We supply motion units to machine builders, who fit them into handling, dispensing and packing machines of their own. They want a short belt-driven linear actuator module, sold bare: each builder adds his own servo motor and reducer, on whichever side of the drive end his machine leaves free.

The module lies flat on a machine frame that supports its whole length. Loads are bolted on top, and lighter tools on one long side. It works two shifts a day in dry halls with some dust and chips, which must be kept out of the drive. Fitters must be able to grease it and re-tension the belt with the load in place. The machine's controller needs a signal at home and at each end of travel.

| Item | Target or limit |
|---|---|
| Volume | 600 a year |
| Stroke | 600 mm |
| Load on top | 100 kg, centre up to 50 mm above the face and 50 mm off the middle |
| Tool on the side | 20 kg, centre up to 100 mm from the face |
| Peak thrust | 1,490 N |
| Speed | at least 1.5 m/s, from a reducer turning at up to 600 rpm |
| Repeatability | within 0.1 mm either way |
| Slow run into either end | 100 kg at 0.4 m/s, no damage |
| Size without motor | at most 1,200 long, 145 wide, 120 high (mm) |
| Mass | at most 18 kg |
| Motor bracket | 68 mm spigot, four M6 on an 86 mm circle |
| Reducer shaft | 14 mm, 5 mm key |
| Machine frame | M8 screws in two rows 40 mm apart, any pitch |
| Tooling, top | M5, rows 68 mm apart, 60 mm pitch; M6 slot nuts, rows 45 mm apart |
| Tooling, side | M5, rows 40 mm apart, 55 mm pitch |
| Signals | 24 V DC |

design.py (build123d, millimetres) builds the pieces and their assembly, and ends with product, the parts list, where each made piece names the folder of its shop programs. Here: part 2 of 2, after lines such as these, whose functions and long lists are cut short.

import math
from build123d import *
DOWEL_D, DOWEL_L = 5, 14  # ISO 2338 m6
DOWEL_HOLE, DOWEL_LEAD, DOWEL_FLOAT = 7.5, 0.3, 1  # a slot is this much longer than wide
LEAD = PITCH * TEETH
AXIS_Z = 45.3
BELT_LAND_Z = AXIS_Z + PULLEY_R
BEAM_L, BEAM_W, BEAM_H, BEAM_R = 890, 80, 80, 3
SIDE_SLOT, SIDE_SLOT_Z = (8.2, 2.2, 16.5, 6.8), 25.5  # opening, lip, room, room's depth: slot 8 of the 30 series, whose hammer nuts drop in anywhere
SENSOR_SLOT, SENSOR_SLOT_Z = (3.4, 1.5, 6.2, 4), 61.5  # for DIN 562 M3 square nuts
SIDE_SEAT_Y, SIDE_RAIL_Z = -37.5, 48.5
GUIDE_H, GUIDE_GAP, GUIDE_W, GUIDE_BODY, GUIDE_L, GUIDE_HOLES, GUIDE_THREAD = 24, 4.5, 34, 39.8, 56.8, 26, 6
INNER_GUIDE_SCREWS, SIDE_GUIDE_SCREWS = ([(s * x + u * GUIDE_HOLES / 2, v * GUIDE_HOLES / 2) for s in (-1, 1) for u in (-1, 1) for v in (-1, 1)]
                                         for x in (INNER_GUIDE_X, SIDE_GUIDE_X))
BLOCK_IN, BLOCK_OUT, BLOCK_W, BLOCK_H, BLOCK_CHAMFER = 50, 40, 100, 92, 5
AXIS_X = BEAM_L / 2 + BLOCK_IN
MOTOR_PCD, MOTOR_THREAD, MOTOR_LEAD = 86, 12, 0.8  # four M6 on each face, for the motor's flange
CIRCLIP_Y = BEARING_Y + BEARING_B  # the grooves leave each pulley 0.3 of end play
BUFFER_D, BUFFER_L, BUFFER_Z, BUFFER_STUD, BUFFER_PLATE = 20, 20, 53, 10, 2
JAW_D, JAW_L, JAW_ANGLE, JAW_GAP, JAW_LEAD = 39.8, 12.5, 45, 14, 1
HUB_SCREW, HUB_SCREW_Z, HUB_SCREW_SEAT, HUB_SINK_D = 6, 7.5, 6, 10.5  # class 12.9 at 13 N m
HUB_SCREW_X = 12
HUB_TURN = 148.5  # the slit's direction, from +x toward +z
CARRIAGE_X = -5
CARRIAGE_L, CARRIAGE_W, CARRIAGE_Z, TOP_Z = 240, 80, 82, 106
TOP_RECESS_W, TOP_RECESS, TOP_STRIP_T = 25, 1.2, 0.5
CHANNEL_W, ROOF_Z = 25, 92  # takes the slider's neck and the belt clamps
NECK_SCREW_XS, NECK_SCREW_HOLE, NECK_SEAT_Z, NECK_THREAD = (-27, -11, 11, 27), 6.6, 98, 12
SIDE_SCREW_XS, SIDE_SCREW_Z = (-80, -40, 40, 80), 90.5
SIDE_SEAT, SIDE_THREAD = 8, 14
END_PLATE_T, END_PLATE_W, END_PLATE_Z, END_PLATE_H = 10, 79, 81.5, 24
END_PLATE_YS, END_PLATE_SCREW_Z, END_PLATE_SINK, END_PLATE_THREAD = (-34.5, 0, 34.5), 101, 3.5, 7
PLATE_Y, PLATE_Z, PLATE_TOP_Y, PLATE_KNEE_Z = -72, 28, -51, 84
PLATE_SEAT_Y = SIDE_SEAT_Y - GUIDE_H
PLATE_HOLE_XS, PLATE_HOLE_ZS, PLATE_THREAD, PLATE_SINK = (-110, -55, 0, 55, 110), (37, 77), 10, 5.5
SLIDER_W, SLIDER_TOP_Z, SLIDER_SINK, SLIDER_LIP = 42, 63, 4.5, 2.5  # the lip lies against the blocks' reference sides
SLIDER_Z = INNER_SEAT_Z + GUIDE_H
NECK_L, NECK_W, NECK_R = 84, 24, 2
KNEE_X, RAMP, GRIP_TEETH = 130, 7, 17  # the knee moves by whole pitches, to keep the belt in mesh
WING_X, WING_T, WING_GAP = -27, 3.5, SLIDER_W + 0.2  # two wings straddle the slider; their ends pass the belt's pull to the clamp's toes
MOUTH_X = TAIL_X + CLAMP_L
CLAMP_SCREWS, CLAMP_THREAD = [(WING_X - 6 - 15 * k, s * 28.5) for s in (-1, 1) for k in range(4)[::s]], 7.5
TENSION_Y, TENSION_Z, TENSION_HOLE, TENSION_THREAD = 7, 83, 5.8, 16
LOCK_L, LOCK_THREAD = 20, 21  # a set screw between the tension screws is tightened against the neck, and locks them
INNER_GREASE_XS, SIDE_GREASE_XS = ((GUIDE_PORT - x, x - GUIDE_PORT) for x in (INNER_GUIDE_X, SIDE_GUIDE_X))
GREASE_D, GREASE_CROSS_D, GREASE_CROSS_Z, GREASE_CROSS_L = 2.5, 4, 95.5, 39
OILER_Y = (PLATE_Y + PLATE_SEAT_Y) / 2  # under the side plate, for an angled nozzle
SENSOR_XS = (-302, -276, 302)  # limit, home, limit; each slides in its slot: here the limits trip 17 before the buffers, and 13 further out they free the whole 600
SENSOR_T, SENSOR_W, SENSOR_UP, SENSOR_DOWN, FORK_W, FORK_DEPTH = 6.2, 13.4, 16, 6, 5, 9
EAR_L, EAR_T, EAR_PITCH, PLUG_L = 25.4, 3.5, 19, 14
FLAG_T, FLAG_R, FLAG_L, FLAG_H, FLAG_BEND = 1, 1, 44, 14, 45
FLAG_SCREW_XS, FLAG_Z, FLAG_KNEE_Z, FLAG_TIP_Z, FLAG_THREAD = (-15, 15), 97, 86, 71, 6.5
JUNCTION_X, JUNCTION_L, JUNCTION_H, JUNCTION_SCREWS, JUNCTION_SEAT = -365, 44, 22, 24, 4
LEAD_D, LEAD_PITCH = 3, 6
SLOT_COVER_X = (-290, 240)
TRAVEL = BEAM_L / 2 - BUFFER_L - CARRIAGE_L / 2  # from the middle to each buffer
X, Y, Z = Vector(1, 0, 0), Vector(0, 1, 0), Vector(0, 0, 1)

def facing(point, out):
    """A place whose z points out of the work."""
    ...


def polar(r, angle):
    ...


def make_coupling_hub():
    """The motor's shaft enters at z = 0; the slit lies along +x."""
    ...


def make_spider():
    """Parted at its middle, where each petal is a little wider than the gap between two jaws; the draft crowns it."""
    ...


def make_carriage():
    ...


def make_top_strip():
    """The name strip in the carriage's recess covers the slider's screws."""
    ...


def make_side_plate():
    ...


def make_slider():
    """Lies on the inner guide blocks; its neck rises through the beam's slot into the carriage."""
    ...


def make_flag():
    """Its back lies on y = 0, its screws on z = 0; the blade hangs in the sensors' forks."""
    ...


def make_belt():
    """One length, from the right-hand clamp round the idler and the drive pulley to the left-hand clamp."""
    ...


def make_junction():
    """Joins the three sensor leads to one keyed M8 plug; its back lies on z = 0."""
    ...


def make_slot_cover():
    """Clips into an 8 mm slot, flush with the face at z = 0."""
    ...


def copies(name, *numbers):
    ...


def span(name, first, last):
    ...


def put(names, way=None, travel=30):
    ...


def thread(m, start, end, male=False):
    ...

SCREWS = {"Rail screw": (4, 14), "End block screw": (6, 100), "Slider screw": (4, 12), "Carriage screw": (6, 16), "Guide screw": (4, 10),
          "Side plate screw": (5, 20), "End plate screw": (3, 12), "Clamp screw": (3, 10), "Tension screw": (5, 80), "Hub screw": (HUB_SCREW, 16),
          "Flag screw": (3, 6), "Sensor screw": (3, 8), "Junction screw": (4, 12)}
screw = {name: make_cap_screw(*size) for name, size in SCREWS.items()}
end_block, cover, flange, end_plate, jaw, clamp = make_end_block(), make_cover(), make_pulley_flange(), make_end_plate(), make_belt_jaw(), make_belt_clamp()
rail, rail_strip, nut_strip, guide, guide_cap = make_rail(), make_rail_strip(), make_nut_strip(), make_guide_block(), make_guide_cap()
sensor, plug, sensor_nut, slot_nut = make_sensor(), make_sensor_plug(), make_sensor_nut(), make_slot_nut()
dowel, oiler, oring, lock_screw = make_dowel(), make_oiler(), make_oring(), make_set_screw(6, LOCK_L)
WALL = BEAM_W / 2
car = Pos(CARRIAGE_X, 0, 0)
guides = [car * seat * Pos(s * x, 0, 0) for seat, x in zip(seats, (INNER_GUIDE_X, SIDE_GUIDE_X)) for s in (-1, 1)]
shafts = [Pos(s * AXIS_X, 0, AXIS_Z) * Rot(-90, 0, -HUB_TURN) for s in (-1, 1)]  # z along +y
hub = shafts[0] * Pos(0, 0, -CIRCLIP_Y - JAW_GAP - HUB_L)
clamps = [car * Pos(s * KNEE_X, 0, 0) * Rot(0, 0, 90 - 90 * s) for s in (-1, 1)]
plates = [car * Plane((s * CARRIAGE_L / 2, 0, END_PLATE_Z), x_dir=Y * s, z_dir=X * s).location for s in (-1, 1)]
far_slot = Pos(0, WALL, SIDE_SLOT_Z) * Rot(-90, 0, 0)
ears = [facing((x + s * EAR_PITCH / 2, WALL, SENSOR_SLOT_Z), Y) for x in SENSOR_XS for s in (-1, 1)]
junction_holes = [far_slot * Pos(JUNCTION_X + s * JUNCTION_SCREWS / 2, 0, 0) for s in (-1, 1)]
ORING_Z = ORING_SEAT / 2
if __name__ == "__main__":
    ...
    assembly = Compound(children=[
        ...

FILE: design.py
        shafts[0] * Pos(0, 0, -CIRCLIP_Y - JAW_GAP / 2) * make_spider(),  # Spider-1
        hub * make_coupling_hub(),  # Coupling hub-1
        hub * facing((HUB_SCREW_X, HUB_SCREW_SEAT, HUB_SCREW_Z), Y) * screw["Hub screw"],  # Hub screw-1
        Pos(0, 0, AXIS_Z) * make_belt(),  # Belt-1
        *[place * guide for place in guides],  # Guide block
        *[place * Rot(0, 0, turn) * guide_cap for place in guides for turn in (0, 180)],  # Guide cap
        car * Pos(0, 0, SLIDER_Z) * make_slider(),  # Slider-1
        *[car * Pos(x, y, SLIDER_TOP_Z - SLIDER_SINK) * screw["Slider screw"] for x, y in INNER_GUIDE_SCREWS],  # Slider screw
        *[place * Pos(0, 0, BELT_LAND_Z) * jaw for place in clamps],  # Belt jaw
        *[place * Pos(0, 0, BELT_LAND_Z) * clamp for place in clamps],  # Belt clamp
        *[place * facing((x, y, SLIDER_TOP_Z - WING_T), -Z) * screw["Clamp screw"] for place in clamps for x, y in CLAMP_SCREWS],  # Clamp screw
        *[place * facing((MOUTH_X, s * TENSION_Y, TENSION_Z), X) * screw["Tension screw"] for place in clamps for s in (-1, 1)],  # Tension screw
        *[place * facing((NECK_L / 2 + LOCK_L - KNEE_X, 0, TENSION_Z), X) * lock_screw for place in clamps],  # Lock screw
        car * Pos(0, 0, CARRIAGE_Z) * make_carriage(),  # Carriage-1
        car * Pos(0, 0, ROOF_Z - DOWEL_HOLE) * dowel,  # Dowel-5
        *[car * Pos(x, 0, NECK_SEAT_Z) * screw["Carriage screw"] for x in NECK_SCREW_XS],  # Carriage screw
        car * Pos(0, 0, TOP_Z - TOP_RECESS) * make_top_strip(),  # Top strip-1
        car * Pos(0, -CARRIAGE_W / 2, TOP_Z) * make_side_plate(),  # Side plate-1
        car * facing((0, DOWEL_HOLE - CARRIAGE_W / 2, SIDE_SCREW_Z), -Y) * dowel,  # Dowel-6
        *[car * facing((x, -CARRIAGE_W / 2 - SIDE_SEAT, SIDE_SCREW_Z), -Y) * screw["Side plate screw"] for x in SIDE_SCREW_XS],  # Side plate screw
        *[car * facing((x, PLATE_Y + PLATE_SINK, SIDE_RAIL_Z + v), -Y) * screw["Guide screw"] for x, v in SIDE_GUIDE_SCREWS],  # Guide screw
        *[place * end_plate for place in plates],  # End plate
        *[place * Pos(y, END_PLATE_SCREW_Z - END_PLATE_Z, END_PLATE_T - END_PLATE_SINK) * screw["End plate screw"] for place in plates for y in END_PLATE_YS],  # End plate screw
        *[car * facing((x, CARRIAGE_W / 2, GREASE_CROSS_Z), Y) * oiler for x in INNER_GREASE_XS],  # Oiler
        *[car * facing((x, OILER_Y, PLATE_Z), -Z) * oiler for x in SIDE_GREASE_XS],  # Oiler
        *[car * Pos(x, 0, z) * oring for z in (SLIDER_Z + ORING_Z, ROOF_Z - ORING_Z) for x in INNER_GREASE_XS],  # O-ring
        *[car * facing((x, PLATE_SEAT_Y - ORING_Z, SIDE_RAIL_Z), Y) * oring for x in SIDE_GREASE_XS],  # O-ring
        car * Pos(0, CARRIAGE_W / 2, FLAG_Z) * make_flag(),  # Flag-1
        *[car * facing((x, CARRIAGE_W / 2 + FLAG_T, FLAG_Z), Y) * screw["Flag screw"] for x in FLAG_SCREW_XS],  # Flag screw
        *[Pos(x, WALL, SENSOR_SLOT_Z) * sensor for x in SENSOR_XS],  # Sensor
        *[Pos(x, WALL + SENSOR_W / 2, SENSOR_SLOT_Z - SENSOR_DOWN) * plug for x in SENSOR_XS],  # Sensor plug
        *[ear * Pos(0, 0, -SENSOR_SLOT[1]) * sensor_nut for ear in ears],  # Sensor nut
        *[ear * Pos(0, 0, EAR_T) * screw["Sensor screw"] for ear in ears],  # Sensor screw
        far_slot * Pos(JUNCTION_X, 0, 0) * make_junction(),  # Junction-1
        *[hole * Pos(0, 0, -SIDE_SLOT[1]) * slot_nut for hole in junction_holes],  # Slot nut
        *[hole * Pos(0, 0, JUNCTION_SEAT) * screw["Junction screw"] for hole in junction_holes],  # Junction screw
        far_slot * Pos(SLOT_COVER_X[0], 0, 0) * make_slot_cover(),  # Slot cover-1
    ])

    def made(folder, material, finish):
        return {"folder": folder, "material": material, "finish": finish}

    def bought(name, material, finish, grams, **more):
        return {"bought": name, "material": material, "finish": finish, "grams": grams, **more}

    def bearing(n):
        return [f"Bearing inner ring-{n}", f"Bearing outer ring-{n}", *copies("Bearing seal", 2 * n - 1, 2 * n)]

    def block(n):
        return [f"Guide block-{n}", *copies("Guide cap", 2 * n - 1, 2 * n)]

    def end_group(n, wheel):
        a, b = 2 * n - 1, 2 * n
        return [{"group": f"pulley {n}", "steps": [put([wheel]), put([f"Pulley flange-{a}"], -Y), put([f"Pulley flange-{b}"], Y), put(bearing(a), -Y), put(bearing(b), Y)]},
                {"group": f"end {n}", "steps": [put([f"End block-{n}"]), put([f"Circlip-{b}"], Y), put([f"@pulley {n}"], -Y, 110), put([f"Circlip-{a}"], -Y),
                                                put([f"Buffer-{n}", f"Buffer stud-{n}"], X * (3 - 2 * n))]}]

    def belt_end(n):
        way = X * (2 * n - 3)
        return [{"group": f"belt end {n}", "steps": [put([f"Belt clamp-{n}"]), put([f"Lock screw-{n}"], way, 70), put([f"Belt jaw-{n}"], -Z), put(span("Clamp screw", 8 * n - 7, 8 * n), -Z)]},
                put([f"@belt end {n}"], way, 420)]

    def lead(x, port, *way):
        """From a sensor's plug down and along the beam to the junction."""
        y, z = WALL + SENSOR_W / 2, SIDE_SLOT_Z + port * LEAD_PITCH
        return {"d": LEAD_D, "finish": "black plastic", "through": [["frame", [x, y, SENSOR_SLOT_Z - SENSOR_DOWN - PLUG_L], [0, 0, -1]],
                *[["frame", list(point), [-1, 0, 0]] for point in way], ["frame", [JUNCTION_X + JUNCTION_L / 2 + 5, y, z], [-1, 0, 0]]]}

    CLEAR, BLACK = "anodised aluminium", "black anodised"
    GUIDE = "guide block size 15, low, 26 x 26, 7.8 kN, with end seals and top grease ports"
    BEARING = "deep groove ball bearing 16008-2RS, 40 x 68 x 9, 13 kN"
    BUFFER = "polyurethane bump stop 20 x 20, 90 Shore A, stud M6 x 10"
    LEAD_Y, SLOT_Y = WALL + SENSOR_W / 2, WALL - SIDE_SLOT[1] - SIDE_SLOT[3] + LEAD_D / 2 + 0.5
    LEFT, RIGHT = -TRAVEL - CARRIAGE_X, TRAVEL - CARRIAGE_X
    TURN = 360 / LEAD  # degrees of the pulley to a millimetre of travel

    product = {
        "name": "Belt-driven linear module HTO80, 600 mm stroke",
        "yearly": 600,
        "pieces": {
            "Beam": made("beam", "aluminium 6063-T6", CLEAR),
            "Nut strip": made("nut_strip", "mild steel S235", "zinc steel"),
            "End block": made("end_block", "aluminium 6061-T6", BLACK),
            "Cover": made("cover", "PA6", "black plastic"),
            "Drive pulley": made("drive_pulley", "aluminium 6061-T6", BLACK),
            "Idler pulley": made("idler_pulley", "aluminium 6061-T6", BLACK),
            "Pulley flange": made("pulley_flange", "aluminium 6061-T6", CLEAR),
            "Coupling hub": made("coupling_hub", "aluminium 7075-T6", CLEAR),
            "Spider": made("spider", "TPU", "light grey plastic"),  # 72 Shore D
            "Carriage": made("carriage", "aluminium 6063-T6", CLEAR),
            "Top strip": made("top_strip", "aluminium 5052-H32", CLEAR),
            "Side plate": made("side_plate", "aluminium 6063-T6", CLEAR),
            "End plate": made("end_plate", "aluminium 6061-T6", BLACK),
            "Slider": made("slider", "aluminium 6061-T6", CLEAR),
            "Belt jaw": made("belt_jaw", "aluminium 6061-T6", CLEAR),
            "Belt clamp": made("belt_clamp", "aluminium 6061-T6", CLEAR),
            "Flag": made("flag", "steel DC01", "zinc steel"),
            "Rail": bought("profile rail size 15, low, 15 x 12.5, 880 long, holes at 60", "bearing steel", "ground steel", 1060),
            "Rail strip": bought("self-adhesive stainless cover strip for a size 15 rail, 880 long", "stainless steel", "ground steel", 28),
            "Guide block": bought(GUIDE, "bearing steel", "ground steel", 140, threads=[thread(4, (x, y, GUIDE_H), (x, y, GUIDE_H - GUIDE_THREAD)) for x in (-GUIDE_HOLES / 2, GUIDE_HOLES / 2) for y in (-GUIDE_HOLES / 2, GUIDE_HOLES / 2)]),
            "Guide cap": bought(GUIDE, "acetal", "black plastic", 6),
            "Bearing inner ring": bought(BEARING, "bearing steel", "ground steel", 42),
            "Bearing outer ring": bought(BEARING, "bearing steel", "ground steel", 82),
            "Bearing seal": bought(BEARING, "rubber NBR", "black rubber", 2),
            "Circlip": bought("bore circlip DIN 472 68 x 2.5, groove 71 x 2.65", "spring steel", "blackened spring steel", 19),
            "Belt": bought("timing belt AT5, 50 wide, open, 2090 long, polyurethane with steel cords, 3500 N", "polyurethane rubber", "black rubber", 345, flexible=True),
            "Buffer": bought(BUFFER, "polyurethane rubber", "black rubber", 7),
            "Buffer stud": bought(BUFFER, "mild steel", "zinc steel", 7, threads=[thread(6, (0, 0, 0), (0, 0, -BUFFER_STUD), male=True)]),
            "Oiler": bought("ball oiler DIN 3410 F, 5 x 4, press-in", "brass", "brass", 0.5),
            "O-ring": {"bought": "ORING 2.5x1.5", "material": "rubber NBR"},
            "Sensor": bought("slotted photo sensor, 5 mm slot, 5 to 24 V DC, 35 mA, NPN", "PBT", "black plastic", 3),
            "Sensor plug": bought("keyed four-pole sensor plug with lead, 24 V 1 A", "PA6", "black plastic", 6),
            "Junction": bought("three-way sensor junction with M8 five-pole plug, 30 V 1.5 A", "PBT", "black plastic", 22),
            "Slot cover": bought("clip-in cover strip for slot 8, 530 long", "PVC", "light grey plastic", 9, flexible=True),
            "Sensor nut": bought("square nut DIN 562 M3", "mild steel", "zinc steel", 0.3, threads=[thread(3, (0, 0, 0), (0, 0, -1.8))]),
            "Slot nut": bought("square slot nut 13 x 4, M4, for slot 8", "mild steel", "zinc steel", 5, threads=[thread(4, (0, 0, 0), (0, 0, -4))]),
            "Lock screw": {"bought": f"ISO4026 M6x{LOCK_L}"},
            "Dowel": {"bought": f"ISO2338 {DOWEL_D}x{DOWEL_L}"},
            **{name: {"bought": f"ISO4762 M{m}x{length}", "finish": "blackened steel" if name.startswith(("End", "Sensor", "Hub")) else "zinc steel"} for name, (m, length) in SCREWS.items()},
        },
        "bodies": {
            "frame": ["Beam-1"],
            "drive pulley": ["Drive pulley-1", *copies("Pulley flange", 1, 2), *copies("Bearing inner ring", 1, 2), "Spider-1", "Coupling hub-1", "Hub screw-1"],
            "idler pulley": ["Idler pulley-1", *copies("Pulley flange", 3, 4), *copies("Bearing inner ring", 3, 4)],
            "carriage": ["Carriage-1", "Slider-1", "Side plate-1", "Top strip-1", "Flag-1", *span("Guide block", 1, 4), *span("Guide cap", 1, 8),
                         *span("Slider screw", 1, 8), *span("Belt jaw", 1, 2), *span("Belt clamp", 1, 2), *span("Clamp screw", 1, 16), *span("Tension screw", 1, 4),
                         *span("Lock screw", 1, 2), *span("Carriage screw", 1, 4), *span("Dowel", 5, 6), *span("Side plate screw", 1, 4), *span("Guide screw", 1, 8),
                         *span("End plate", 1, 2), *span("End plate screw", 1, 6), *span("Oiler", 1, 4), *span("O-ring", 1, 6), *span("Flag screw", 1, 2)],
        },
        "joins": [
            *[[f"Rail strip-{n}", f"Rail-{n}", "glue"] for n in (1, 2)],
            ["Top strip-1", "Carriage-1", "glue"],  # transfer tape, which peels off
            *[[f"Dowel-{n}", host, "press"] for n, host in enumerate(["Beam-1"] * 4 + ["Slider-1", "Carriage-1"], 1)],
            *[[f"Bearing inner ring-{n}", host, "press"] for n, host in enumerate(["Drive pulley-1"] * 2 + ["Idler pulley-1"] * 2, 1)],
            *[[f"Oiler-{n}", host, "press"] for n, host in enumerate(["Carriage-1"] * 2 + ["Side plate-1"] * 2, 1)],
            *[[f"Cover-{n}", f"End block-{host}", "snap"] for n, host in enumerate((1, 2, 2), 1)],
            *[[f"Circlip-{n}", f"End block-{host}", "snap"] for n, host in enumerate((1, 1, 2, 2), 1)],
            ["Spider-1", "Drive pulley-1", "press"],
            ["Coupling hub-1", "Spider-1", "press"],
            *[[f"Sensor plug-{n}", f"Sensor-{n}", "press"] for n in (1, 2, 3)],  # held by their contacts' springs, and pulled by hand
            ["Slot cover-1", "Beam-1", "snap"],
        ],
        "joints": [
            {"name": "carriage", "type": "slide", "on": "frame", "moves": "carriage", "at": [CARRIAGE_X, 0, SLIDER_Z], "axis": [1, 0, 0], "range": [LEFT, RIGHT]},
            {"name": "drive pulley", "type": "hinge", "on": "frame", "moves": "drive pulley", "at": [-AXIS_X, 0, AXIS_Z], "axis": [0, 1, 0], "range": [LEFT * TURN, RIGHT * TURN]},
            {"name": "idler pulley", "type": "hinge", "on": "frame", "moves": "idler pulley", "at": [AXIS_X, 0, AXIS_Z], "axis": [0, 1, 0]},
        ],
        # Peak thrust squeezes a buffer by 3.5 of the 10 that the end plates leave, and 100 kg at 0.5 m/s by 7.
        # From higher speeds the drive must brake in time: the machine builder sets the limits in by the stopping distance.
        "stops": [{"joint": "carriage", "at": LEFT, "between": ["Slider-1", "Buffer-1"]}, {"joint": "carriage", "at": RIGHT, "between": ["Slider-1", "Buffer-2"]}],
        "couples": [
            {"follows": "carriage", "drive": "drive pulley", "ratio": 1 / TURN, "between": ["Belt jaw-1", "Drive pulley-1"], "belt": "Belt-1"},
            {"follows": "idler pulley", "drive": "drive pulley", "ratio": 1, "between": ["Idler pulley-1", "Drive pulley-1"], "belt": "Belt-1"},
        ],
        "tools": [{"on": "Carriage-1", "at": [CARRIAGE_X, 0, TOP_Z], "payload_kg": 100}],
        "carries": [{"on": ["Carriage-1"], "newtons": 1000}],
        # Supply: 24 V DC, 0.11 A, fused at 1 A in the machine's cabinet, to the junction's M8 plug (1 +24 V, 3 0 V, 2 left limit, 4 home, 5 right limit).
        # Sensor-1 (left limit), Sensor-2 (home), Sensor-3 (right limit): 35 mA each, NPN, light-on, so that a broken lead stops the axis;
        # each has one three-core lead of 0.14 mm2 (+24 V, 0 V, signal) from its plug to the junction.
        # Motor, brake, encoder, servo drive and stop button are the machine builder's, with cables of their own; the carriage carries no wire.
        "cables": [
            lead(SENSOR_XS[0], 1, (SENSOR_XS[0] - 12, LEAD_Y, SIDE_SLOT_Z + LEAD_PITCH)),
            lead(SENSOR_XS[1], -1, (SENSOR_XS[1] - 22, LEAD_Y, SIDE_SLOT_Z - LEAD_PITCH)),
            lead(SENSOR_XS[2], 0, (SENSOR_XS[2] - 16, LEAD_Y, SIDE_SLOT_Z), (SLOT_COVER_X[1] + 5, SLOT_Y, SIDE_SLOT_Z), (SLOT_COVER_X[0] - 5, SLOT_Y, SIDE_SLOT_Z)),
        ],
        # The belt is tensioned and locked from the carriage's ends, with the end plates off. It is changed as it is fitted, with both end blocks unscrewed.
        "order": [
            put(["Beam-1"]),
            put(span("Nut strip", 1, 2), X, BEAM_L),
            put(["Rail-1"], Z, 60), put(span("Rail screw", 1, 15), Z, 70), put(["Rail strip-1"], Z, 50),
            put(["Rail-2"], -Y), put(span("Rail screw", 16, 30), -Y), put(["Rail strip-2"], -Y),
            {"group": "slider", "steps": [put(["Slider-1"]), put(span("O-ring", 1, 2), -Z), put(block(1), -Z), put(block(2), -Z), put(span("Slider screw", 1, 8), Z, 50),
                                          put(["Dowel-5"], Z)]},
            put(["@slider"], -X, 600),
            put(block(3), -X, 420), put(block(4), X, 420),
            put(span("Sensor nut", 1, 6), -X, 780), put(span("Slot nut", 1, 2), -X, 110),
            put(span("Dowel", 1, 2), -X), put(span("Dowel", 3, 4), X),
            *end_group(1, "Drive pulley-1"), *end_group(2, "Idler pulley-1"),
            # The belt is pushed through the lower cavity, and wound round each pulley while its block stands 150 off the beam.
            # There, in the open, each end is screwed between jaw and clamp and slid in onto the slider; then the blocks go home.
            {"put": ["Belt-1"], "in_place": "threaded"},
            *belt_end(1), *belt_end(2),
            put(["@end 1"], -X, 150), put(span("End block screw", 1, 2), -X, 110),
            put(["@end 2"], X, 150), put(span("End block screw", 3, 4), X, 110),
            put(span("O-ring", 3, 4), Z),
            {"group": "carriage", "steps": [put(["Carriage-1"]), put(span("Oiler", 1, 2), Y), put(["Dowel-6"], -Y)]},
            put(["@carriage"], Z),
            {"group": "side plate", "steps": [put(["Side plate-1"]), put(span("Oiler", 3, 4), -Z), put(span("O-ring", 5, 6), Y)]},
            put(["@side plate"], -Y, 40), put(span("Guide screw", 1, 8), -Y), put(span("Side plate screw", 1, 4), -Y, 50), put(span("Carriage screw", 1, 4), Z),
            put(span("Tension screw", 1, 2), -X, 95), put(span("Tension screw", 3, 4), X, 95),
            put(["End plate-1"], -X), put(span("End plate screw", 1, 3), -X), put(["End plate-2"], X), put(span("End plate screw", 4, 6), X),
            put(["Top strip-1"], Z), put(["Flag-1"], Y), put(span("Flag screw", 1, 2), Y),
            put(span("Sensor", 1, 3), Y), put(span("Sensor screw", 1, 6), Y), put(span("Sensor plug", 1, 3), -Z, 10),
            put(["Junction-1"], Y), put(span("Junction screw", 1, 2), Y), put(["Slot cover-1"], Y),
            put(copies("Cover", 1, 3), Y), put(["Cover-2"], -Y),
            put(["Spider-1"], -Y),
            {"group": "hub", "steps": [put(["Coupling hub-1"]), put(["Hub screw-1"], Vector(*polar(1, HUB_TURN - 90)).rotate(Axis.X, 90))]},
            put(["@hub"], -Y),
        ],
        "show": [{"move": {"drive pulley": (x - CARRIAGE_X) * TURN}, "seconds": seconds}
                 for x, seconds in ((SENSOR_XS[1], 1.2), (285, 1.8), (100, 0.9), (-150, 1.1), (CARRIAGE_X, 1))],
        "spec": {
            "size": [2 * (AXIS_X + BLOCK_OUT), None, TOP_Z],
            "grams": 15500,
            "volts": 24,
            "work": [{"drive": "drive pulley", "by": "motor", "out": "carriage", "travel": 600, "newtons": 1490, "rated": 49800}],  # no motor is fitted, so rated is the peak that the user's may give
            "loads": [{"on": "Carriage-1", "newtons": 1000, "way": [0, 0, -1]}],
            "mates": [["End block-1", f"PCD {MOTOR_PCD}"]],
        },
    }
